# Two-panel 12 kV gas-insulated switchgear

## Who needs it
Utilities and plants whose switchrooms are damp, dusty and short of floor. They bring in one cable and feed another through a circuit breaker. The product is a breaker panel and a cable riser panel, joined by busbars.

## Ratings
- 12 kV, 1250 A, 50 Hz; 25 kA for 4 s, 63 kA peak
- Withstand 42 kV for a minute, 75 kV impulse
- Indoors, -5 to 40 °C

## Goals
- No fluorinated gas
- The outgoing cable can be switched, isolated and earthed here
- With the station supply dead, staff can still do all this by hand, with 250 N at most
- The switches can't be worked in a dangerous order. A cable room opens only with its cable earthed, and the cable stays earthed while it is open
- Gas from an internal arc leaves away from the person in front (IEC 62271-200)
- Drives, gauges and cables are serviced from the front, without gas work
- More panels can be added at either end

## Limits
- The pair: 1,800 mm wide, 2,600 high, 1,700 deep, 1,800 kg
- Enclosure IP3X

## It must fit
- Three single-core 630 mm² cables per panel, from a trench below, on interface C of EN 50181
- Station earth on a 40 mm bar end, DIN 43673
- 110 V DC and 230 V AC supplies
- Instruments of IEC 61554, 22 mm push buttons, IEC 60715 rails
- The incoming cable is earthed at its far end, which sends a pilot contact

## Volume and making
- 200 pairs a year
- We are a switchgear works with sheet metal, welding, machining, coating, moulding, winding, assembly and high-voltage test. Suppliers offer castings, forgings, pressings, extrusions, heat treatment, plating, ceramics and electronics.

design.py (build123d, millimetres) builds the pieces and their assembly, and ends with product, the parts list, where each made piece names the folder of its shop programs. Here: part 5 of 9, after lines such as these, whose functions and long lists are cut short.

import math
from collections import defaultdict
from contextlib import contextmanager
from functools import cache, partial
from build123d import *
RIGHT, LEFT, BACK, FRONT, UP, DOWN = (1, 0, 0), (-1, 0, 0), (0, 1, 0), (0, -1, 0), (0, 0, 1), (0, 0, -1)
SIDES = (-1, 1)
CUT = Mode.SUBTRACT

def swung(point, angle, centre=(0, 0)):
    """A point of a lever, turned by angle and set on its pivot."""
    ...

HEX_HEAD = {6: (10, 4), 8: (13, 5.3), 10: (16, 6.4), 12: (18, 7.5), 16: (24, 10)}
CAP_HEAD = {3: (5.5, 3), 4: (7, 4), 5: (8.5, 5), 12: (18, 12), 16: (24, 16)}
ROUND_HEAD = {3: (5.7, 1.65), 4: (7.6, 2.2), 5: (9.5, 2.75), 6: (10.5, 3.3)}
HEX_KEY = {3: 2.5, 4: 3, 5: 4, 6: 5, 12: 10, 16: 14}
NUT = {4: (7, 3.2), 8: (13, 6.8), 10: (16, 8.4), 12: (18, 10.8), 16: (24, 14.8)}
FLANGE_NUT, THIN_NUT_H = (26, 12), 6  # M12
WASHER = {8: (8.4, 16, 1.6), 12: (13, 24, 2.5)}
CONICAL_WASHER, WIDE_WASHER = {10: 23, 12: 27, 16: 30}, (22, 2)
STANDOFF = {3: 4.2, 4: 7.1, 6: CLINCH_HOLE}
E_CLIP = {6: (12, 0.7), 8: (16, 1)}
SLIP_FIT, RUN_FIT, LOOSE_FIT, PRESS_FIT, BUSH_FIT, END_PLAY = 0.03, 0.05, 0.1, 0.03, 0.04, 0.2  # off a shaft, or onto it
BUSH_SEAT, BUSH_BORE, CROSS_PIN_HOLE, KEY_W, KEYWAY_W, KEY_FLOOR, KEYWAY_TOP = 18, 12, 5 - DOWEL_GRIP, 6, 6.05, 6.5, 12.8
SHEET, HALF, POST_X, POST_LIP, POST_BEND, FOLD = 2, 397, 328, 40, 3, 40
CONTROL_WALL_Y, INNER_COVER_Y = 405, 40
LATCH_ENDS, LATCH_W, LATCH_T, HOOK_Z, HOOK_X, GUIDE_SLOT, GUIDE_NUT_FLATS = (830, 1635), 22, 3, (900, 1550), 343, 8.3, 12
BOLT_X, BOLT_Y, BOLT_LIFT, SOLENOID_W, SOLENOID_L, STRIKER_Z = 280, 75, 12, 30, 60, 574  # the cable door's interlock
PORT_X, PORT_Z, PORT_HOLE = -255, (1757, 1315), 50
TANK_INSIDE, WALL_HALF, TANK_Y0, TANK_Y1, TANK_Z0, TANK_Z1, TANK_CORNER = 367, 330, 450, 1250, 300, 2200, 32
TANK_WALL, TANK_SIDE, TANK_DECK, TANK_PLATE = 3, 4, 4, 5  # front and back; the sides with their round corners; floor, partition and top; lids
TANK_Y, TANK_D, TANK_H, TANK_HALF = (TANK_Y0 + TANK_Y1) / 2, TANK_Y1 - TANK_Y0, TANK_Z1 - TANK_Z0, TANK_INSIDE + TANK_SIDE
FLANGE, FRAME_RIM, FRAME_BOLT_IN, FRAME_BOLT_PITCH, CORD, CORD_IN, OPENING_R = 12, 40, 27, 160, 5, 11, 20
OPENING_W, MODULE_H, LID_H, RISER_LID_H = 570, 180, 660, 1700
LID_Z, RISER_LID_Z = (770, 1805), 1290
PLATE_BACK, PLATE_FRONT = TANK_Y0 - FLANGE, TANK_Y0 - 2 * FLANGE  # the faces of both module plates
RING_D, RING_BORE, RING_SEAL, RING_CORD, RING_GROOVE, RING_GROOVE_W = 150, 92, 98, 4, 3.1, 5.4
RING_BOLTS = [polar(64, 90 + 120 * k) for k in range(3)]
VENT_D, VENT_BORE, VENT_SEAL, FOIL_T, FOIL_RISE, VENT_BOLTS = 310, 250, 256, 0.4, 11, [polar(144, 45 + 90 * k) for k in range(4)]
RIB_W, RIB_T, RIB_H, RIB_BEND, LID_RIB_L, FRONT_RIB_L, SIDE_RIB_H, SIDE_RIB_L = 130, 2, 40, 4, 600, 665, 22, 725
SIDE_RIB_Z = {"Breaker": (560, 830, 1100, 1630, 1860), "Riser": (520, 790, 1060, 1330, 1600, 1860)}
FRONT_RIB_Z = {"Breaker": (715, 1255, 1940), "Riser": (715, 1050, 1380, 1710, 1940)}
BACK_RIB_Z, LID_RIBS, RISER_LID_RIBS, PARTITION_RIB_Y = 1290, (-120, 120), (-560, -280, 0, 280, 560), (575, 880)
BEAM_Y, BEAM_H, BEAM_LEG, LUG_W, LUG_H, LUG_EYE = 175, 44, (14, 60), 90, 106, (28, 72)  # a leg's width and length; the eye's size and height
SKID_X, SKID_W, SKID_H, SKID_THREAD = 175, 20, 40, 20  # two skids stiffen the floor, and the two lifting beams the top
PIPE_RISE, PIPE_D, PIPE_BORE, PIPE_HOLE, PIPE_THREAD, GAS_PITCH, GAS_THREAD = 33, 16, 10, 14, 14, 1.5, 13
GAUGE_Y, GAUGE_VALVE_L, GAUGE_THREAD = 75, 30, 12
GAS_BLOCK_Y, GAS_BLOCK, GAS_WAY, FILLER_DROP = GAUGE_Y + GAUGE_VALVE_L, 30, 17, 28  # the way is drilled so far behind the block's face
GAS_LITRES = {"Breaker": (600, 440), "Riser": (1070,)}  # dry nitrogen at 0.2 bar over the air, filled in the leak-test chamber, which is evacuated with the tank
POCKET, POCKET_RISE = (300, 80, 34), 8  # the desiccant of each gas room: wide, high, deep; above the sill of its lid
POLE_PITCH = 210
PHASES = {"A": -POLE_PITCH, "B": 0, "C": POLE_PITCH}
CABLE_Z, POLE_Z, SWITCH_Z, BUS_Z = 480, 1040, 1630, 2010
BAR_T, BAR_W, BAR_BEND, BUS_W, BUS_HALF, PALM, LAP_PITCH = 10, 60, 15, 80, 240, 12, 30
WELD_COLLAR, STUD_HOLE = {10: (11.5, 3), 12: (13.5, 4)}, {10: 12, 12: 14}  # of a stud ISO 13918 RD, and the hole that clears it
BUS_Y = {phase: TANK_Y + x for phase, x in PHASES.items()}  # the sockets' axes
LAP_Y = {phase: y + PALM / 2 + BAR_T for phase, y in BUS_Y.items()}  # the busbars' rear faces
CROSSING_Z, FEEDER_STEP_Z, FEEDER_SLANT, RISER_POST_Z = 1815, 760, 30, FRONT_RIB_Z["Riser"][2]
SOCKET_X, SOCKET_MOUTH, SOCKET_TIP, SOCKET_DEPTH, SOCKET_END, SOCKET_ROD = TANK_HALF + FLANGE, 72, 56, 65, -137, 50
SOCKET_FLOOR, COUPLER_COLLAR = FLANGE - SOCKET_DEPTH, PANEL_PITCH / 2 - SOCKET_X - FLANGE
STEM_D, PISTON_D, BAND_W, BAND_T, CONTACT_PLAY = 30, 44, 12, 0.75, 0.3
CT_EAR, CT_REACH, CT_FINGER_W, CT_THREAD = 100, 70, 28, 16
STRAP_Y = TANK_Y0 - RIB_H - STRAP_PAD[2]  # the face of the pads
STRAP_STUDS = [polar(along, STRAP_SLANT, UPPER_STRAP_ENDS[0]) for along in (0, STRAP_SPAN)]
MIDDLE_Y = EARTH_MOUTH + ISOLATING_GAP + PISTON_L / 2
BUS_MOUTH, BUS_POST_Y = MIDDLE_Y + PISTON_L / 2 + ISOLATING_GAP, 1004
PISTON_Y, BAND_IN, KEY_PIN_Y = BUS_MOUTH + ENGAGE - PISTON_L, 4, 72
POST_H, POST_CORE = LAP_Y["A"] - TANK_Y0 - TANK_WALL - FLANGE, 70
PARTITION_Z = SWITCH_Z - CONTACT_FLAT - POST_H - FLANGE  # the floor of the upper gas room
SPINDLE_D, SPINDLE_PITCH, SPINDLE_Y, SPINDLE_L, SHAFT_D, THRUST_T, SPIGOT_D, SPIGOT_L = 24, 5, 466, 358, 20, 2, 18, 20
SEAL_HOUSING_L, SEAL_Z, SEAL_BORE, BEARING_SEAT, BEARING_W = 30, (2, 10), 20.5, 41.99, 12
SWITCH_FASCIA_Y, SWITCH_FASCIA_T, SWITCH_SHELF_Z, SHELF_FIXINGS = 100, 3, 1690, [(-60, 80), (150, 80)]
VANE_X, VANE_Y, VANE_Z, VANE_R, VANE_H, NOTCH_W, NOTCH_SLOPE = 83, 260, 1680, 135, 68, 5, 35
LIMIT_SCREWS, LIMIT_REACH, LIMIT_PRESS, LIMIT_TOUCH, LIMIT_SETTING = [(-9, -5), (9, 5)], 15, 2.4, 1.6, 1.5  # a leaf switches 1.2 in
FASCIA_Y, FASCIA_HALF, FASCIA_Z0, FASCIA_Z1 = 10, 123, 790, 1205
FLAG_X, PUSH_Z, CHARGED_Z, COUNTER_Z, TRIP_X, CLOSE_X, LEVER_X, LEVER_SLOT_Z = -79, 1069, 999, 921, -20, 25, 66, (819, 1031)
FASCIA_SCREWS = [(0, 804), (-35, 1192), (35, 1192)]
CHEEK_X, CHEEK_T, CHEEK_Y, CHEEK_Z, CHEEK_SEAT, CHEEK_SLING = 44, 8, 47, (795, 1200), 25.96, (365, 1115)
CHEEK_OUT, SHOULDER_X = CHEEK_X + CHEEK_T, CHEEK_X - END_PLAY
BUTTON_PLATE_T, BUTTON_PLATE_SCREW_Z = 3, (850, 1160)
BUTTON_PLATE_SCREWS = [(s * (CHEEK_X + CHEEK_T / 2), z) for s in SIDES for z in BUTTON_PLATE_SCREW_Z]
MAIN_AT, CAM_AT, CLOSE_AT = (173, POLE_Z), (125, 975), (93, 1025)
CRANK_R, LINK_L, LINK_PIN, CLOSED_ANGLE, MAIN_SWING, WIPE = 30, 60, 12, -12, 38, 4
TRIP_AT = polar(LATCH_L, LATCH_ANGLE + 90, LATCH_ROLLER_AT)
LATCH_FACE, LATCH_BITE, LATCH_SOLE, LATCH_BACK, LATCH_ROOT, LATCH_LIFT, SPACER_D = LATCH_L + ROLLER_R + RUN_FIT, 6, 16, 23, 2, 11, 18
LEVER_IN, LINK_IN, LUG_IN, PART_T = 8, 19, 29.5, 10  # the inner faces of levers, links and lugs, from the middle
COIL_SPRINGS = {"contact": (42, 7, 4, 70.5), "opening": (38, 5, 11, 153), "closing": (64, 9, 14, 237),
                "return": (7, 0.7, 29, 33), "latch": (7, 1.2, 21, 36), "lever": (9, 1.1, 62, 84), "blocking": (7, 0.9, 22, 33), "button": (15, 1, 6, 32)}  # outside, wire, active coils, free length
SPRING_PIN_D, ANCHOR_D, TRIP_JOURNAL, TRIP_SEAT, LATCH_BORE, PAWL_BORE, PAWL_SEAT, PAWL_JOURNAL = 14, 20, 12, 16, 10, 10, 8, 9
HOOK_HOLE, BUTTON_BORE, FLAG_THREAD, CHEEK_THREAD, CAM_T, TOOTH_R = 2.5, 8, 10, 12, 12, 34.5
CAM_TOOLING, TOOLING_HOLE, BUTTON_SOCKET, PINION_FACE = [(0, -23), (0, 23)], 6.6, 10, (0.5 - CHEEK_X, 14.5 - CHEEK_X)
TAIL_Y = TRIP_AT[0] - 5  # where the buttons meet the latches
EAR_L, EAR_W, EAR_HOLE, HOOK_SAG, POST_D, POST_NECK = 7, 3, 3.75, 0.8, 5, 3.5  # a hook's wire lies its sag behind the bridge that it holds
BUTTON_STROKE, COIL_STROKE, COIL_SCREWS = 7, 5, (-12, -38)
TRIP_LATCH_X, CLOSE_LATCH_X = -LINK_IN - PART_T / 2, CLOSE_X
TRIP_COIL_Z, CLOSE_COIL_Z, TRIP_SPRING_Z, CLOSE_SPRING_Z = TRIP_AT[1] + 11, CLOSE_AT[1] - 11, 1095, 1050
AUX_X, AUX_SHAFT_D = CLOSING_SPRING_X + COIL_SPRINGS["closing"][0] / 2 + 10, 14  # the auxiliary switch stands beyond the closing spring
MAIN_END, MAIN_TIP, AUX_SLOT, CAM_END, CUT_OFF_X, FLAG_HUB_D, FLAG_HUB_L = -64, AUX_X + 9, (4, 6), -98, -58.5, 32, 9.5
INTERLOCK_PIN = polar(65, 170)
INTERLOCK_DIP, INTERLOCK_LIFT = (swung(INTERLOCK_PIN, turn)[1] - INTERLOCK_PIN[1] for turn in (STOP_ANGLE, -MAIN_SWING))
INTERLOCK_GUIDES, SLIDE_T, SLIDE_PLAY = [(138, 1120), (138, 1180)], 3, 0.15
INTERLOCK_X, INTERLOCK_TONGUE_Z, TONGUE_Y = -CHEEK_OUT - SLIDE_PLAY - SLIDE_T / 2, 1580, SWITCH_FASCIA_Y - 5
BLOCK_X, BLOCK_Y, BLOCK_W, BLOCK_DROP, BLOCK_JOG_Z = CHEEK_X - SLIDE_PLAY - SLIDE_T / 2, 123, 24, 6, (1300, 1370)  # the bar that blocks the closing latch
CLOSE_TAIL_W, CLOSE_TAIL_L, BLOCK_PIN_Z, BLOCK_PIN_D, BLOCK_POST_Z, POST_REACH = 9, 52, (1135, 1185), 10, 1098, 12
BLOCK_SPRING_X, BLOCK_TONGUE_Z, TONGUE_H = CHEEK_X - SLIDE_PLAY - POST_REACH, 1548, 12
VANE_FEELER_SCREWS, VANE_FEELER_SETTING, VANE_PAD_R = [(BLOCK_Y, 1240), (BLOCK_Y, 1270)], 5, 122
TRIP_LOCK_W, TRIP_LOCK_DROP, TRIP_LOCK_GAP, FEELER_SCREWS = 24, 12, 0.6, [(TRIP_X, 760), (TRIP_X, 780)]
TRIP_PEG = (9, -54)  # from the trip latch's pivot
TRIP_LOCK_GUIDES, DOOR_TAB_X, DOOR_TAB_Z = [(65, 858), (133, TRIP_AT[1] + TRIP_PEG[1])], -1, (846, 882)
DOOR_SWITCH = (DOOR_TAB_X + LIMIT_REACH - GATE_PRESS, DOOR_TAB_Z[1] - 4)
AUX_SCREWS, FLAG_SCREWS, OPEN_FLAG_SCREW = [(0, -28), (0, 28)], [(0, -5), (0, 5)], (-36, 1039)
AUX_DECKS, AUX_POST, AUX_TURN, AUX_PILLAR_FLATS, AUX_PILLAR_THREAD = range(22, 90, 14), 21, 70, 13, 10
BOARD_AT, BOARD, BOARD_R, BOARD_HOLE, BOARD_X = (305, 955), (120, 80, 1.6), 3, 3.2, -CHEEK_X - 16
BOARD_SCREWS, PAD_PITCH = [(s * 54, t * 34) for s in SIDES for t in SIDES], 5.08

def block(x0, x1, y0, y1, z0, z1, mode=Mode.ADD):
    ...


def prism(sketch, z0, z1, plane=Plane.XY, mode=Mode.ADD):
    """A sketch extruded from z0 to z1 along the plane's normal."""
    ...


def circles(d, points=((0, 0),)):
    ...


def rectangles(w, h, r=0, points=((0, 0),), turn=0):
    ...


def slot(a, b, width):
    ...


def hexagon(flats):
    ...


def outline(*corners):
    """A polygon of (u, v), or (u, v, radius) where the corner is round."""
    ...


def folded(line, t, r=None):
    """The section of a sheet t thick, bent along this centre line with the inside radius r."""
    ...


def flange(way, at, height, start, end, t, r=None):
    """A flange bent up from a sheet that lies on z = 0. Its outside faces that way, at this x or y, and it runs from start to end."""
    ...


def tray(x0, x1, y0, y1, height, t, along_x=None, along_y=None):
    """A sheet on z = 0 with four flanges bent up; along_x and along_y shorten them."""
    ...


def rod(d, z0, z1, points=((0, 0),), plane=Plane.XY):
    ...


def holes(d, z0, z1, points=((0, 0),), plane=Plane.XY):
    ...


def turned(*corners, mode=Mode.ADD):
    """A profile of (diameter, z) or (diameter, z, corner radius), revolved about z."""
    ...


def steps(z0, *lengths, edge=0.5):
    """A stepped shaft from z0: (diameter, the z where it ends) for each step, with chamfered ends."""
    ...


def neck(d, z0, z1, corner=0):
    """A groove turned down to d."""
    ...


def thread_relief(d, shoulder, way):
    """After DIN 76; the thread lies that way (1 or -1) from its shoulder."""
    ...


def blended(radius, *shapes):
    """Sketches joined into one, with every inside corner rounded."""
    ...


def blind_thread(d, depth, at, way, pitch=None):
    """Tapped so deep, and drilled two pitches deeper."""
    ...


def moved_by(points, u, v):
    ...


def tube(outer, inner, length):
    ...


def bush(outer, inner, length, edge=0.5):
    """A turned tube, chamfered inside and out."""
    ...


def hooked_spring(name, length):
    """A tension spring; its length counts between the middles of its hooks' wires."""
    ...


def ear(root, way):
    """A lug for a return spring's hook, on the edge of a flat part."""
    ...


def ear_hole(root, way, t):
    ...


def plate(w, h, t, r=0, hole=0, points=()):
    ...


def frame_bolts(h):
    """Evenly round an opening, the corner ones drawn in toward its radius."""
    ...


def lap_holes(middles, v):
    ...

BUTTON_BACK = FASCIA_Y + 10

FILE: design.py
@cache
def make_closing_latch():
    """A prop on the latch disc's tooth. The button pushes its upper tail, the coil its front one."""
    prop, tail = CLOSE_AT[1] - CAM_AT[1], TAIL_Y - CLOSE_AT[0]
    spring = tail, CLOSE_SPRING_Z - CLOSE_AT[1]
    tails = outline((tail + CLOSE_TAIL_W, -5), (tail + CLOSE_TAIL_W, CLOSE_TAIL_L, 2), (tail, CLOSE_TAIL_L, 2), (tail, 5), (-39, 5, 2), (-39, -5, 2))
    with BuildSketch() as leg:
        add(outline((-3, 0), (-3, -prop - 1), (4, -prop - 1), (4, 0)))
        Circle(prop, mode=Mode.INTERSECT)
    with BuildPart() as latch:
        prism(blended(2, leg.sketch, tails, circles(26), ear(spring, 180)), 0, PART_T)
        holes(LATCH_BORE, 0, PART_T)
        ear_hole(spring, 180, PART_T)
    return latch.part


@cache
def make_latch_stud():
    inner, outer = CLOSE_LATCH_X - PART_T / 2 - 0.1, CLOSE_LATCH_X + PART_T / 2 + 0.1
    with BuildPart() as stud:
        steps(inner - 3, (LATCH_BORE - RUN_FIT, outer), (16, CHEEK_X), (LATCH_BORE + PRESS_FIT, CHEEK_OUT))
        neck(8, inner - 1.05, inner)  # for a clip of DIN 6799
    return stud.part


COIL_PLACES = {"trip": (TRIP_LATCH_X, TRIP_COIL_Z, DOWN), "closing": (CLOSE_LATCH_X, CLOSE_COIL_Z, UP)}


@cache
def make_button_plate():
    """Across the front of the cheeks; y is the height above the floor."""
    with BuildPart() as carrier:
        block(-CHEEK_OUT - 3, CHEEK_OUT + 3, *CHEEK_Z, 0, BUTTON_PLATE_T)
        block(CHEEK_OUT, CHEEK_OUT + 3, 900, 1120, 0, BUTTON_PLATE_T, CUT)  # the drive pawl passes here
        holes(4.5, 0, BUTTON_PLATE_T, BUTTON_PLATE_SCREWS)
        holes(4.5, 0, BUTTON_PLATE_T, [(x, z + way[2] * along) for x, z, way in COIL_PLACES.values() for along in COIL_SCREWS])
        holes(BUTTON_BORE, 0, BUTTON_PLATE_T, [(TRIP_X, PUSH_Z), (CLOSE_X, PUSH_Z)])
        holes(3, 0, BUTTON_PLATE_T, [(x, z + s * EAR_W) for x, z in ((TRIP_LATCH_X, TRIP_SPRING_Z), (CLOSE_LATCH_X, CLOSE_SPRING_Z)) for s in SIDES])
        holes(4, 0, BUTTON_PLATE_T, [OPEN_FLAG_SCREW])
        holes(STANDOFF[4], 0, BUTTON_PLATE_T, FASCIA_SCREWS)
        holes(3, 0, BUTTON_PLATE_T, moved_by([(v, u) for u, v in LIMIT_SCREWS], *DOOR_SWITCH))
    return carrier.part


@cache
def make_release_coil():
    with BuildPart() as coil:
        prism(rectangles(30, 30, 2), -50, 0)
        holes(12.1, -45, -15 + COIL_STROKE)
        holes(6.1, -15, 0)
        holes(4, 8, 15, [(0, z) for z in COIL_SCREWS], Plane.XZ)
    return coil.part


@cache
def make_release_plunger():
    with BuildPart() as plunger:
        turned((0, -45), (12, -45), (12, -15), (6, -15), (6, 6, 2), (0, 6))
    return plunger.part


@cache
def make_button_stem():
    """The back of its cap is z = 0."""
    shoulder, groove = CHEEK_Y - BUTTON_PLATE_T - BUTTON_STROKE - BUTTON_BACK, CHEEK_Y - BUTTON_BACK
    with BuildPart() as stem:
        steps(-9, (BUTTON_BORE + 0.08, 0), (12, shoulder), (BUTTON_BORE - LOOSE_FIT, TAIL_Y - BUTTON_BACK))
        neck(6, groove, groove + 0.75)  # for a clip of DIN 6799
    return stem.part


BUTTON_DISH, BUTTON_DISH_DEPTH = (21, 24, 3), 0.8


def button_cap():
    with BuildPart() as cap:
        prism(rectangles(27, 30, 2), 0, 13)
        prism(rectangles(*BUTTON_DISH), 13 - BUTTON_DISH_DEPTH, 13, mode=CUT)
        holes(BUTTON_BORE, 0, BUTTON_SOCKET)
    return cap.part


@cache
def make_trip_button():
    return button_cap()


@cache
def make_closing_button():
    return button_cap()


def flag(reach, height, length):
    """An arm on a shaft's left end, with its flag bent up."""
    half = math.copysign(12, height)
    prism(outline((-12, -half, 8), (12, -half, 8), (reach - 14, height - half), (reach - 4, height - half), (reach - 4, height + half), (reach - 14, height + half), (-12, half, 8)), 0, SHEET)
    flange(RIGHT, reach, length, height - 12, height + 12, SHEET)


@cache
def make_closed_flag():
    with BuildPart() as arm:
        flag(MAIN_AT[0] - FASCIA_Y - 6, PUSH_Z - MAIN_AT[1], MAIN_END - FLAG_X + 18)
        holes(6, 0, SHEET, [(-INTERLOCK_PIN[0], INTERLOCK_PIN[1])])
    return arm.part


@cache
def make_flag_hub():
    """Welded to the closed flag; its cross pin throws flag and interlock bar."""
    with BuildPart() as hub:
        add(bush(FLAG_HUB_D, SHAFT_D, FLAG_HUB_L))
        holes(CROSS_PIN_HOLE, -SHAFT_D, SHAFT_D, [(0, FLAG_HUB_L / 2)], Plane.YZ)
    return hub.part


@cache
def make_interlock_pin():
    with BuildPart() as pin:
        rod(6, 0, SHEET - MAIN_END - CHEEK_OUT - 0.3)
        chamfer(pin.edges().sort_by(Axis.Z)[-1], 0.3)
    return pin.part


@cache
def make_charged_flag():
    """Fitted upside down, so that its flag lies over the flywheel's rim; it ends short of the closed flag's arm."""
    with BuildPart() as arm:
        flag(CAM_AT[0] - FASCIA_Y - 22, CAM_AT[1] - CHARGED_Z, MAIN_END - CAM_END - 1.5)
        holes(4.5, 0, SHEET, FLAG_SCREWS)
    return arm.part


@cache
def make_open_flag():
    """Stands behind the window, and shows when the red flag has swung away."""
    x, z = FLAG_X - OPEN_FLAG_SCREW[0], PUSH_Z - OPEN_FLAG_SCREW[1]
    with BuildPart() as tab:
        prism(outline((8, -5, 2), (8, 5, 2), (x + 12, 5, 2), (x + 12, z + 12, 2), (x - 17, z + 12, 2), (x - 17, -5, 2)), 0, 1)
        holes(4.5, 0, 1)
    return tab.part


@cache
def make_breaker_fascia():
    """Seen from behind; y is the height above the floor."""
    with BuildPart() as fascia:
        tray(-FASCIA_HALF, FASCIA_HALF, FASCIA_Z0, FASCIA_Z1, INNER_COVER_Y - FASCIA_Y - 0.5, SHEET)
        prism(rectangles(30, 18, 1, [(-FLAG_X, PUSH_Z), (-FLAG_X, CHARGED_Z)]), 0, SHEET, mode=CUT)
        prism(rectangles(24, 10, 1, [(-FLAG_X, COUNTER_Z)]), 0, SHEET, mode=CUT)
        prism(rectangles(27.6, 30.6, 2, [(-TRIP_X, PUSH_Z), (-CLOSE_X, PUSH_Z)]), 0, SHEET, mode=CUT)
        prism(slot((-LEVER_X, LEVER_SLOT_Z[0] + 12.5), (-LEVER_X, LEVER_SLOT_Z[1] - 12.5), 25), 0, SHEET, mode=CUT)
        holes(4.5, 0, SHEET, FASCIA_SCREWS)
    return fascia.part


@cache
def make_breaker_data_plate():
    return plate(62, 108, 0.5, 2)


@cache
def make_operation_counter():
    with BuildPart() as counter:
        prism(rectangles(32, 20, 1), 0, 16)
        prism(rectangles(23.6, 9.6, 1), -1.5, 0)
    return counter.part


@cache
def make_auxiliary_switch():
    with BuildPart() as switch:
        prism(slot(*AUX_SCREWS, 14), 0, 4)
        prism(rectangles(36, 36, 4), 0, 90)
        rod(6, -AUX_POST, AUX_POST, [(0, z) for z in AUX_DECKS], Plane.YZ)
        holes(28, 0, 10)
        holes(8.1, 0, 40)
        holes(4.5, 0, 4, AUX_SCREWS)
    return switch.part


@cache
def make_auxiliary_switch_rotor():
    with BuildPart() as rotor:
        rod(8, 9, 39.9)
        prism(rectangles(8, AUX_SLOT[0] - RUN_FIT), 3, 9)
    return rotor.part


@cache
def make_switch_pillar():
    length = AUX_X - CHEEK_OUT
    with BuildPart() as pillar:
        prism(hexagon(AUX_PILLAR_FLATS), 0, length)
        steps(-AUX_PILLAR_THREAD, (6, 2), edge=0.7)
        thread_relief(6, 0, -1)
        blind_thread(4, AUX_PILLAR_THREAD, (0, 0, length), DOWN)
    return pillar.part


@cache
def make_interlock_bar():
    """Seen from the left, about the main shaft. While the breaker is closed its tongue stands in the notch of the crank gate."""
    guide, tip, pin = MAIN_AT[0] - INTERLOCK_GUIDES[0][0], MAIN_AT[0] - TONGUE_Y, (-INTERLOCK_PIN[0], INTERLOCK_PIN[1])
    under, top = (INTERLOCK_TONGUE_Z - POLE_Z + s * TONGUE_H / 2 for s in SIDES)
    with BuildPart() as bar:
        prism(outline((guide - 12, 0, 4), (pin[0] + 11, 0, 4), (pin[0] + 11, 23, 4), (guide + 12, 23, 4), (guide + 12, under, 4), (tip, under, 1), (tip, top, 1),
                      (guide - 2, top, 4), (guide - 2, 185, 10), (guide - 12, 160, 10)), 0, SLIDE_T)
        prism(slot((pin[0] + 1, pin[1]), (-swung(INTERLOCK_PIN, -MAIN_SWING)[0] - 1, pin[1]), 6.2), 0, SLIDE_T, mode=CUT)
        for _, z in INTERLOCK_GUIDES:
            prism(slot(*[(guide, z - POLE_Z - lift) for lift in (INTERLOCK_DIP, INTERLOCK_LIFT)], GUIDE_SLOT), 0, SLIDE_T, mode=CUT)
    return bar.part


@cache
def make_trip_lock():
    """In the panel's coordinates; it slides on two pins in the left cheek. When the cable door opens it falls, and its upper flange stands on edge
    between the trip latch's peg and the upper pin: neither button nor coil can lift the earth off the cable. Its tab then leaves the door switch."""
    face, wall, left, right = CHEEK_Y + SLIDE_PLAY, -BLOCK_X, TRIP_X - TRIP_LOCK_W / 2, TRIP_X + TRIP_LOCK_W / 2
    middle, root, foot = face + SLIDE_T / 2, wall + 2 * SLIDE_T, FEELER_SCREWS[0][1] - 12
    (near, _), (far, level) = TRIP_LOCK_GUIDES
    low, top, peg = level - 12, level + TRIP_LOCK_DROP + 16, swung(TRIP_PEG, 0, TRIP_AT)
    strip = outline((left, foot, 2), (right, foot, 2), (right, low + 3, 2), (left + 10, low + 3), (left + 3, low + 10), (left + 3, top, 2), (root, top), (root, low), (left, low))
    with BuildPart() as lock:
        prism(strip, -face - SLIDE_T, -face, Plane.XZ)
        prism(folded([(root, middle), (wall, middle), (wall, far + 13)], SLIDE_T), low, top)
        prism(folded([(DOOR_TAB_X - SLIDE_T / 2, face + 16), (DOOR_TAB_X - SLIDE_T / 2, middle), (wall, middle), (wall, near + 11)], SLIDE_T), *DOOR_TAB_Z)
        (y0, z0), (y1, z1), half = peg, swung(TRIP_PEG, LATCH_LIFT, TRIP_AT), 4 + TRIP_LOCK_GAP
        gate = outline((y0 - 7, low), (y0 - 7, z0 + TRIP_LOCK_DROP + 6, 3), (y0 + half, z0 + TRIP_LOCK_DROP + 6, 3), (y0 + half, z1 + 5.5), (y1 + 6, z1 + 5.5, 5), (y1 + 6, low))
        prism(gate, -CHEEK_X, root, Plane.YZ, CUT)
        for y, z in TRIP_LOCK_GUIDES:
            prism(slot((y, z - 1), (y, z + TRIP_LOCK_DROP - SLIDE_PLAY), BLOCK_PIN_D + 2 * SLIDE_PLAY), -CHEEK_X, root, Plane.YZ, CUT)
        for x, z in FEELER_SCREWS:
            prism(slot((x, z - 3), (x, z + 3), 4.5), -TAIL_Y, 0, Plane.XZ, CUT)
    return lock.part


@cache
def make_door_feeler():
    """Hangs from the trip lock through the cable roof; y is the height above the floor."""
    top = FEELER_SCREWS[-1][1] + 10
    with BuildPart() as feeler:
        prism(rectangles(TRIP_LOCK_W, top - STRIKER_Z, 2, [(TRIP_X, (top + STRIKER_Z) / 2)]), 0, SLIDE_T)
        holes(4, 0, SLIDE_T, FEELER_SCREWS)
    return feeler.part


@cache
def make_blocking_bar():
    """In the panel's coordinates. While the disconnector is between two positions its foot stands behind the closing latch's tail,
    and neither button nor coil can close the breaker."""
    front, rear, toe = BLOCK_Y - BLOCK_W / 2, BLOCK_Y + BLOCK_W / 2, TAIL_Y + CLOSE_TAIL_W + 1 + SLIDE_T / 2
    foot, top = CLOSE_AT[1] + CLOSE_TAIL_L + 1, VANE_FEELER_SCREWS[-1][1] + 12
    with BuildPart() as bar:
        block(BLOCK_X - SLIDE_T / 2, BLOCK_X + SLIDE_T / 2, front, rear, foot, top)
        prism(folded([(BLOCK_X, front), (BLOCK_X, toe), (CLOSE_LATCH_X - PART_T / 2, toe)], SLIDE_T), foot, foot + 16)
        for z in BLOCK_PIN_Z:
            prism(slot((BLOCK_Y, z), (BLOCK_Y, z + BLOCK_DROP + 1), BLOCK_PIN_D + 2 * SLIDE_PLAY), 0, CHEEK_X, Plane.YZ, CUT)
        holes(POST_D, 0, CHEEK_X, [(BLOCK_Y, BLOCK_POST_Z)], Plane.YZ)
        holes(4, 0, CHEEK_X, VANE_FEELER_SCREWS, Plane.YZ)
    return bar.part


@cache
def make_vane_feeler():
    """The blocking bar's upper half, in the panel's coordinates. Once both modules are bolted it is slid up in its slots to the floor
    of a notch in the position vane, and screwed fast. The crank gate's ramps bear on its tongue."""
    front, rear, lap = BLOCK_Y - BLOCK_W / 2, BLOCK_Y + BLOCK_W / 2, BLOCK_X + SLIDE_T
    foot, top = VANE_FEELER_SCREWS[0][1] - 16, VANE_Z + SHEET - VANE_H + BLOCK_DROP
    with BuildPart() as feeler:
        prism(folded([(lap, foot), (lap, BLOCK_JOG_Z[0]), (VANE_X, BLOCK_JOG_Z[1]), (VANE_X, top)], SLIDE_T), -rear, -front, Plane.XZ)
        block(VANE_X - SLIDE_T / 2, VANE_X + SLIDE_T / 2, SWITCH_FASCIA_Y - 3, front, *(BLOCK_TONGUE_Z + s * TONGUE_H / 2 for s in SIDES))
        for y, z in VANE_FEELER_SCREWS:
            prism(slot((y, z - VANE_FEELER_SETTING), (y, z + VANE_FEELER_SETTING), 4.5), 0, CHEEK_OUT, Plane.YZ, CUT)
    return feeler.part


@cache
def make_slide_pin():
    """Holds the blocking bar or the trip lock to its cheek; its shoulder is z = 0, and its nose takes a spring's hook."""
    head, hook = SLIDE_T + 2 * SLIDE_PLAY, CHEEK_X - BLOCK_SPRING_X
    with BuildPart() as pin:
        steps(-CHEEK_T, (PAWL_SEAT + PRESS_FIT, 0), (BLOCK_PIN_D, head), (16, head + 2), (POST_D, hook + 2.5), edge=0.3)
        neck(POST_NECK, hook - 0.75, hook + 0.75)
    return pin.part


BLOCK_HOOK = (POST_NECK + COIL_SPRINGS["blocking"][1]) / 2


@cache
def make_blocking_spring():
    """11 N: it lifts the blocking bar into a notch of the position vane."""
    return hooked_spring("blocking", BLOCK_PIN_Z[0] - BLOCK_POST_Z + 2 * BLOCK_HOOK)


@cache
def make_control_board():
    """The anti-pump relay, the motor's fuse, and the diodes of the coils and the motor."""
    return plate(*BOARD, BOARD_R, BOARD_HOLE, BOARD_SCREWS)


# ---------------------------------------------------------------- Standard parts


@cache
def make_bolt(d, length):
    with BuildPart() as bolt:
        prism(hexagon(HEX_HEAD[d][0]), 0, HEX_HEAD[d][1])
        rod(d, -length, 0)
    return bolt.part


@cache
def make_cap_screw(d, length):
    head, high = CAP_HEAD[d]
    with BuildPart() as screw:
        steps(-length, (d, 0), (head, high), edge=d / 10)
        prism(hexagon(HEX_KEY[d]), high / 2, high, mode=CUT)
    return screw.part


@cache
def make_button_screw(d, length):
    head, high = ROUND_HEAD[d]
    with BuildPart() as screw:
        turned((0, -length), (d, -length), (d, 0), (head, 0), (head, 0.15 * high), (0.8 * head, 0.7 * high), (0.5 * head, high), (0, high))
        prism(hexagon(0.625 * d), 0.3 * high, high, mode=CUT)
    return screw.part


@cache
def make_nut(d, high=None):
    with BuildPart() as nut:
        prism(hexagon(NUT[d][0]), 0, high or NUT[d][1])
        holes(d, 0, high or NUT[d][1])
    return nut.part


@cache
def make_washer(d):
    bore, outside, t = WASHER[d]
    return tube(outside, bore, t)


@cache
def make_rivet(d, grip):
    with BuildPart() as rivet:
        turned((0, -grip - 0.55 * d), (d, -grip - 0.45 * d), (1.75 * d, -grip), (d, -grip), (d, 0), (1.75 * d, 0), (d, 0.45 * d), (0, 0.55 * d))
    return rivet.part


@cache
def make_pin(d, length):
    """A dowel or clinch stud; with a negative length, a set screw."""
    with BuildPart() as pin:
        rod(d, *sorted((0, length)))
    return pin.part


@cache
def make_weld_stud(d, length):
    """With the collar that its weld leaves."""
    collar, high = WELD_COLLAR[d]
    with BuildPart() as stud:
        turned((0, 0), (collar, 0), (collar, high - 1), (d, high), (d, length), (0, length))
    return stud.part

@cache
def make_flange_nut():
    across, high = FLANGE_NUT
    with BuildPart() as nut:
        rod(across, 0, 2)
        prism(hexagon(NUT[12][0]), 2, high)
        holes(12, 0, high)
    return nut.part


@cache
def make_bar_screw(d, length):
    """A socket screw with its captive conical washer, pressed flat."""
    with BuildPart() as screw:
        rod(CONICAL_WASHER[d], 0, 3)
        with Locations((0, 0, 3)):
            add(make_cap_screw(d, length))
    return screw.part


@cache
def make_standoff(d, length):
    return tube(STANDOFF[d], d, length)


@cache
def make_tapping_screw(d, length):
    with BuildPart() as screw:
        turned((0, -length), (1, -length), (d, 0.8 * d - length), (d, 0), (1.9 * d, 0), (1.9 * d, 0.4 * d), (1.2 * d, 0.7 * d), (0, 0.7 * d))
        for turn in (0, 90):
            prism(rectangles(d, 1, turn=turn), 0.3 * d, d, mode=CUT)
    return screw.part


@cache
def make_bar_nut(d):
    """With its captive conical washer, pressed flat."""
    flats, high = NUT[d]
    with BuildPart() as nut:
        rod(CONICAL_WASHER[d], 0, 3)
        prism(hexagon(flats), 3, 3 + high)
        holes(d, 3, 3 + high)
        holes(d + 1, 0, 3)
    return nut.part


@cache
def make_washer_bolt(d, length):
    """With a wide captive washer that spreads its load on cast resin."""
    across, t = WIDE_WASHER
    with BuildPart() as bolt:
        steps(t - length, (d, 0), (across, t))
        prism(hexagon(HEX_HEAD[d][0]), t, t + HEX_HEAD[d][1])
    return bolt.part


@cache
def make_bar_bolt(d, length):
    """With its captive conical washer, pressed flat."""
    with BuildPart() as bolt:
        steps(3 - length, (d, 0), (CONICAL_WASHER[d], 3))
        prism(hexagon(HEX_HEAD[d][0]), 3, 3 + HEX_HEAD[d][1])
    return bolt.part


@cache
def make_e_clip(groove):
    outside, t = E_CLIP[groove]
    with BuildPart() as clip:
        rod(outside, 0, t)
        holes(groove, 0, t)
        block(0, outside, -0.42 * groove, 0.42 * groove, 0, t, CUT)
    return clip.part


@cache
def make_o_ring(bore, cord):
    with BuildPart() as ring:
        Torus((bore + cord) / 2, cord / 2)
    return ring.part


@cache
def make_bearing_inner_ring():
    return tube(27, SHAFT_D, 12)


@cache
def make_bearing_outer_ring():
    return tube(42, 27.1, 12)


# ---------------------------------------------------------------- Fitting, in the order of assembly

PLACES, BODIES, JOINS, ORDER = defaultdict(list), defaultdict(list, frame=[]), [], []
JOINTS, STOPS, LOOPS, COUPLES, FOLLOWERS, SPRINGS, BENDS, DRIVES, FILLS = ([] for _ in range(9))
X_DIR = {FRONT: RIGHT, BACK: LEFT, RIGHT: BACK, LEFT: FRONT, UP: RIGHT, DOWN: LEFT}
BENCH = [(ORDER, "frame")]  # the list of steps and the body that new copies go to


def spot(panel, x, y, z, way=UP, turn=0):
    """A place in a panel. The piece's z points that way, and its y up (rearward, if z is upright)."""
    return Location(Plane((panel + x, y, z), X_DIR.get(way), way)) * Rot(Z=turn)


def put(piece, places, come=None, travel=60, body=None, together=False, **joins):
    """Fits copies of a piece and returns their names (one name for one place). They come along their own z, unless come gives
    a way, a path or a word for "in_place"; together adds them to the step before. The other words are joins: weld="Tank side-1"."""
    names, by_way = [], defaultdict(list)
    for place in places if isinstance(places, list) else [places]:
        PLACES[piece].append(place)
        names.append(f"{piece}-{len(PLACES[piece])}")
        BODIES[body or BENCH[-1][1]].append(names[-1])
        by_way[None if come else tuple(round(v, 5) + 0 for v in Plane(place).z_dir)].append(names[-1])
        JOINS.extend([names[-1], other, kind] for kind, others in joins.items() for other in ([others] if isinstance(others, str) else others))
    if together:
        BENCH[-1][0][-1]["put"] += names
    else:
        BENCH[-1][0].extend({"put": copies, **way_in(come or way, travel)} for way, copies in by_way.items())
    return names if isinstance(places, list) else names[0]


def way_in(come, travel):
    return {"in_place": come} if isinstance(come, str) else {"path": come} if isinstance(come, list) else {"from": come, "travel": travel}


@contextmanager
def group(name, come, travel=100, body=None, **words):
    """What is put inside is built aside, and then comes in as one."""
    BENCH.append(([], body or BENCH[-1][1]))
    yield
    built = BENCH.pop()[0]
    ORDER.append({"group": name, "steps": built})
    BENCH[-1][0].append({"put": [f"@{name}"], **way_in(come, travel), **words})


def next_name(piece):
    return f"{piece.lower()} {len(PLACES[piece]) + 1}"


def joint(name, kind, place, axis, limits=None, on="frame", **words):
    """A joint, named like the body that it moves."""
    JOINTS.append({"name": name, "type": kind, "on": on, "moves": name, "at": tuple(place.position), "axis": axis, **({"range": limits} if limits else {}), **words})


def stop(name, at, *between):
    STOPS.append({"joint": name, "at": at, "between": between})


def put_spring(piece, start, end, come=None, travel=60, swivel=0, **joins):
    """A spring from (body, place) to (body, place); a hook on a turning pin swivels about a point so far inside its end."""
    a, b = start[1].position, end[1].position
    name = put(piece, Location(Plane(a, (b - a).cross(Vector(RIGHT)), b - a)), come, travel, start[0], **joins)
    SPRINGS.append({"copy": name, "from": [start[0], tuple(a)], "to": [end[0], tuple(b - (b - a).normalized() * swivel)]})
    return name


def cross_pin(length, place, z, *through):
    """A 5 mm dowel along the x of a hub or shaft, z along it."""
    return put(f"Dowel 5x{length}", place * spot(0, length / 2, 0, z, LEFT), travel=length + 5, press=through)


def frame_places(place, points, z, way=UP):
    return [place * spot(0, u, v, z, way) for u, v in points]


def put_seal(seat, bore=RING_SEAL):
    put(f"O-ring {bore}x{RING_CORD}", seat * Pos(Z=RING_CORD / 2 - RING_GROOVE), travel=20)


def put_seat_bolts(seat, bolt="Washer bolt M8x25", cap=0, come=None):
    put(bolt, frame_places(seat, RING_BOLTS, FLANGE + cap), come, 30)


def socket_seat(at, way, x, y):
    """The left ones are turned over, so that the bolts' heads of two panels pass each other."""
    return at(way[0] * x, y, BUS_Z, way, 180 * (way == LEFT))


def put_insulator(piece, place, length, foot, head, come, travel=100):
    with group(next_name(piece), come, travel):
        inserts = [put(foot, place * Rot(X=180), UP), put(head, place * Pos(Z=length), together=True)]
        put(piece, place, "poured", overmould=inserts)


def put_post(wall, come, travel=100):
    """A post insulator, screwed into the rail on this wall with a strap wrench and an adhesive."""
    put_insulator("Post insulator", wall * Pos(Z=FLANGE), POST_H, "Post stud", "Cast insert", come, travel)


def fit_tank_shell(at, panel):
    """Welds a tank. Returns the seats of its lids."""
    breaker = panel == "Breaker"
    floor = put("Tank end" if breaker else "Riser tank floor", at(0, TANK_Y, TANK_Z0))
    decks = [floor]
    left = put("Tank side", at(0, TANK_Y, TANK_Z0, turn=180), LEFT, weld=decks)
    if breaker:
        decks.append(put("Tank partition", at(0, TANK_Y, PARTITION_Z - TANK_DECK), RIGHT, 800, weld=left))
        put("Seat plate", at(0, MIDDLE_Y, PARTITION_Z), weld=decks[1])
        put("Front rib", [at(0, y, PARTITION_Z) for y in PARTITION_RIB_Y], weld=decks[1])
        put("Post rail", at(0, BUS_POST_Y, PARTITION_Z), weld=decks[1])
        put("Front rib", at(0, BUS_POST_Y, PARTITION_Z - TANK_DECK, DOWN), weld=decks[1])
    decks.append(put("Tank end", at(0, TANK_Y, TANK_Z1 - TANK_DECK), weld=left))
    shell = [*decks, left, put("Tank side", at(0, TANK_Y, TANK_Z0), RIGHT, weld=decks)]
    front = put(f"{panel} tank front", at(0, TANK_Y0 + TANK_WALL, 0, FRONT), weld=shell)
    if not breaker:
        put("Post rail", at(0, TANK_Y0 + TANK_WALL, RISER_POST_Z, BACK), weld=front)
    back = put(f"{panel} tank back", at(0, TANK_Y1 - TANK_WALL, 0, BACK), weld=shell)
    lids = [at(0, TANK_Y1, z, BACK) for z in (LID_Z if breaker else [RISER_LID_Z])]
    put("Lid frame" if breaker else "Riser lid frame", lids, weld=back)
    put("Seat plate", at(0, TANK_Y0, CABLE_Z, FRONT), weld=front)
    put("Transformer rail", [at(0, TANK_Y0, CABLE_Z + s * CT_EAR, turn=180) for s in SIDES], FRONT, weld=front)
    ribs = put("Front rib", [at(0, TANK_Y0, z, FRONT) for z in FRONT_RIB_Z[panel]], weld=front)
    if breaker:
        put("Front rib", at(0, TANK_Y1, BACK_RIB_Z, BACK), weld=back)
        put("Module frame", [at(0, TANK_Y0, z, FRONT) for z in (POLE_Z, SWITCH_Z)], weld=front)
        for (x, z), rib_name in zip(STRAP_STUDS, ribs):
            put("Weld stud M12x35", at(x, STRAP_Y, z, FRONT), weld=put("Strap pad", at(x, TANK_Y0 - RIB_H, z, FRONT), weld=rib_name))
    put("Gas pipe", [at(PORT_X, TANK_Y0, z + PIPE_RISE, FRONT) for z in PORT_Z[:1 + breaker]], weld=front)
    for way, side in zip((LEFT, RIGHT), shell[-2:]):
        put("Seat plate", socket_seat(at, way, TANK_HALF, TANK_Y), weld=side)
        put("Side rib", [at(way[0] * TANK_HALF, TANK_Y, z, way) for z in SIDE_RIB_Z[panel]], weld=side)
    put("Seat ring" if breaker else "Side rib", at(0, TANK_Y, TANK_Z0, DOWN, 90), weld=floor)
    put("Seat ring", at(0, TANK_Y, TANK_Z1), weld=decks[-1])
    put("Tank skid", [at(s * SKID_X, TANK_Y, TANK_Z0, DOWN) for s in SIDES], weld=floor)
    put("Lifting beam", [at(0, TANK_Y + s * BEAM_Y, TANK_Z1, FRONT) for s in SIDES], UP, weld=[decks[-1], *shell[-2:]])
    for deck, litres in zip(decks, GAS_LITRES[panel]):
        FILLS.append({"in": deck, "of": "nitrogen", "litres": litres})
    return lids


def fit_cable_bushings(at):
    for x in PHASES.values():
        seat = at(x, PLATE_BACK, CABLE_Z, FRONT)
        put_seal(seat)
        with group(next_name("Cable bushing"), FRONT, 600):
            inserts = [put("Cable bushing rod", seat), put("Bushing screen", seat, together=True)]
            put("Cable bushing", seat, "poured", overmould=inserts)
        put_seat_bolts(seat)


def fit_busbars(at, panel):
    """Front phase first: its two sockets, its busbar, and the bar that branches from it."""
    for phase, x in PHASES.items():
        for way in (LEFT, RIGHT):
            seat, coupled = socket_seat(at, way, SOCKET_X, BUS_Y[phase]), (way == RIGHT) == (panel == "Breaker")
            put_seal(seat)
            with group(next_name("Bus socket"), way, 230):
                put("Bus socket", seat, "poured", overmould=put("Socket conductor", seat))
                if coupled:
                    put("Stem contact band", seat * Pos(Z=SOCKET_FLOOR - BAND_IN - BAND_W), travel=90)
                else:
                    put("End plug", seat, travel=70)
            if coupled:
                put_seat_bolts(seat)
        put("Busbar", at(0, LAP_Y[phase] - BAR_T, BUS_Z, BACK), travel=700)
        if panel == "Breaker":
            put(f"Dropper {phase}", at(x, LAP_Y["C"], SWITCH_Z), BACK, 700)
            put("Bar bolt M16x35", [at(x, LAP_Y["C"] + BAR_T, SWITCH_Z, BACK)])
        else:
            put_post(at(x, TANK_Y0 + TANK_WALL, RISER_POST_Z, BACK), BACK, 850)
            put(f"Riser bar {phase}", at(x, LAP_Y["A"], CABLE_Z), BACK, 700)
            put("Bar bolt M16x35", [at(x, LAP_Y["A"] + BAR_T, CABLE_Z, BACK)])
            put("Bolt M12x25", at(x, LAP_Y["A"] + BAR_T, RISER_POST_Z, BACK))
        for lap in sorted({-POLE_PITCH, x, POLE_PITCH}):
            head, tail = LAP_Y[phase] + BAR_T * (lap == x), LAP_Y[phase] - BAR_T - PALM * (lap != 0)
            put("Nut plate", at(lap, tail, BUS_Z, FRONT), [(0, -30, 0), (0, 0, 70), (0, 750, 0)])
            put("Bar bolt M12x50" if head - tail > 30 else "Bar bolt M12x40", [at(u, head, z, BACK) for u, z in lap_holes([lap], BUS_Z)])
    outward = LEFT if panel == "Breaker" else RIGHT
    put("Plug cap", socket_seat(at, outward, SOCKET_X + FLANGE, TANK_Y))
    for y in BUS_Y.values():
        put_seat_bolts(socket_seat(at, outward, SOCKET_X, y), "Bolt M8x25", 4)


def close_tank(at, panel, lids):
    lid, seal, h, ribs = ("Tank lid", "Lid seal", LID_H, LID_RIBS) if panel == "Breaker" else ("Riser lid", "Riser lid seal", RISER_LID_H, RISER_LID_RIBS)
    for wall in lids:
        put(seal, wall * Pos(Z=FLANGE - 0.3 * CORD))
        with group(next_name(lid), BACK):
            cover, pocket = put(lid, wall * Pos(Z=FLANGE)), wall * Pos(0, POCKET_RISE - h / 2, FLANGE - POCKET[2])
            put("Cross rib", frame_places(wall, [(0, v) for v in ribs], FLANGE + TANK_PLATE), weld=cover)
            put("Desiccant bag", pocket, UP, 100, rests=put("Desiccant pocket", pocket, FRONT, weld=cover))
        put("Bolt M8x16", frame_places(wall, frame_bolts(h), FLANGE + TANK_PLATE))
    for seat in (at(0, TANK_Y, TANK_Z1 + FLANGE), at(0, TANK_Y, TANK_Z0 - FLANGE, DOWN))[:len(lids)]:
        put_seal(seat, VENT_SEAL)
        put("Bursting disc", seat)
        put("Bolt M8x20", frame_places(seat, VENT_BOLTS, FLANGE), travel=30)
    for z in PORT_Z[:len(lids)]:
        put("Gas block", at(PORT_X, GAS_BLOCK_Y, z, FRONT))
        put("Gauge valve", at(PORT_X, GAS_BLOCK_Y, z, FRONT))
        put("Density gauge", at(PORT_X, GAUGE_Y, z, FRONT))
        put("Filling coupling", at(PORT_X, GAS_BLOCK_Y + GAS_WAY, z - FILLER_DROP, DOWN), travel=15)


def put_shaft_seals(housings):
    for z in SEAL_Z:
        put("O-ring 20x2.5", [place * Pos(Z=z) for place in housings])


def put_limit_switch(place, presser, pressed=False):
    put("Limit switch", place, travel=25)
    BENDS.append([put("Pressed switch leaf" if pressed else "Limit switch leaf", place, together=True), presser])
    put("Cap screw M3x16", frame_places(place, LIMIT_SCREWS, 10), travel=20)
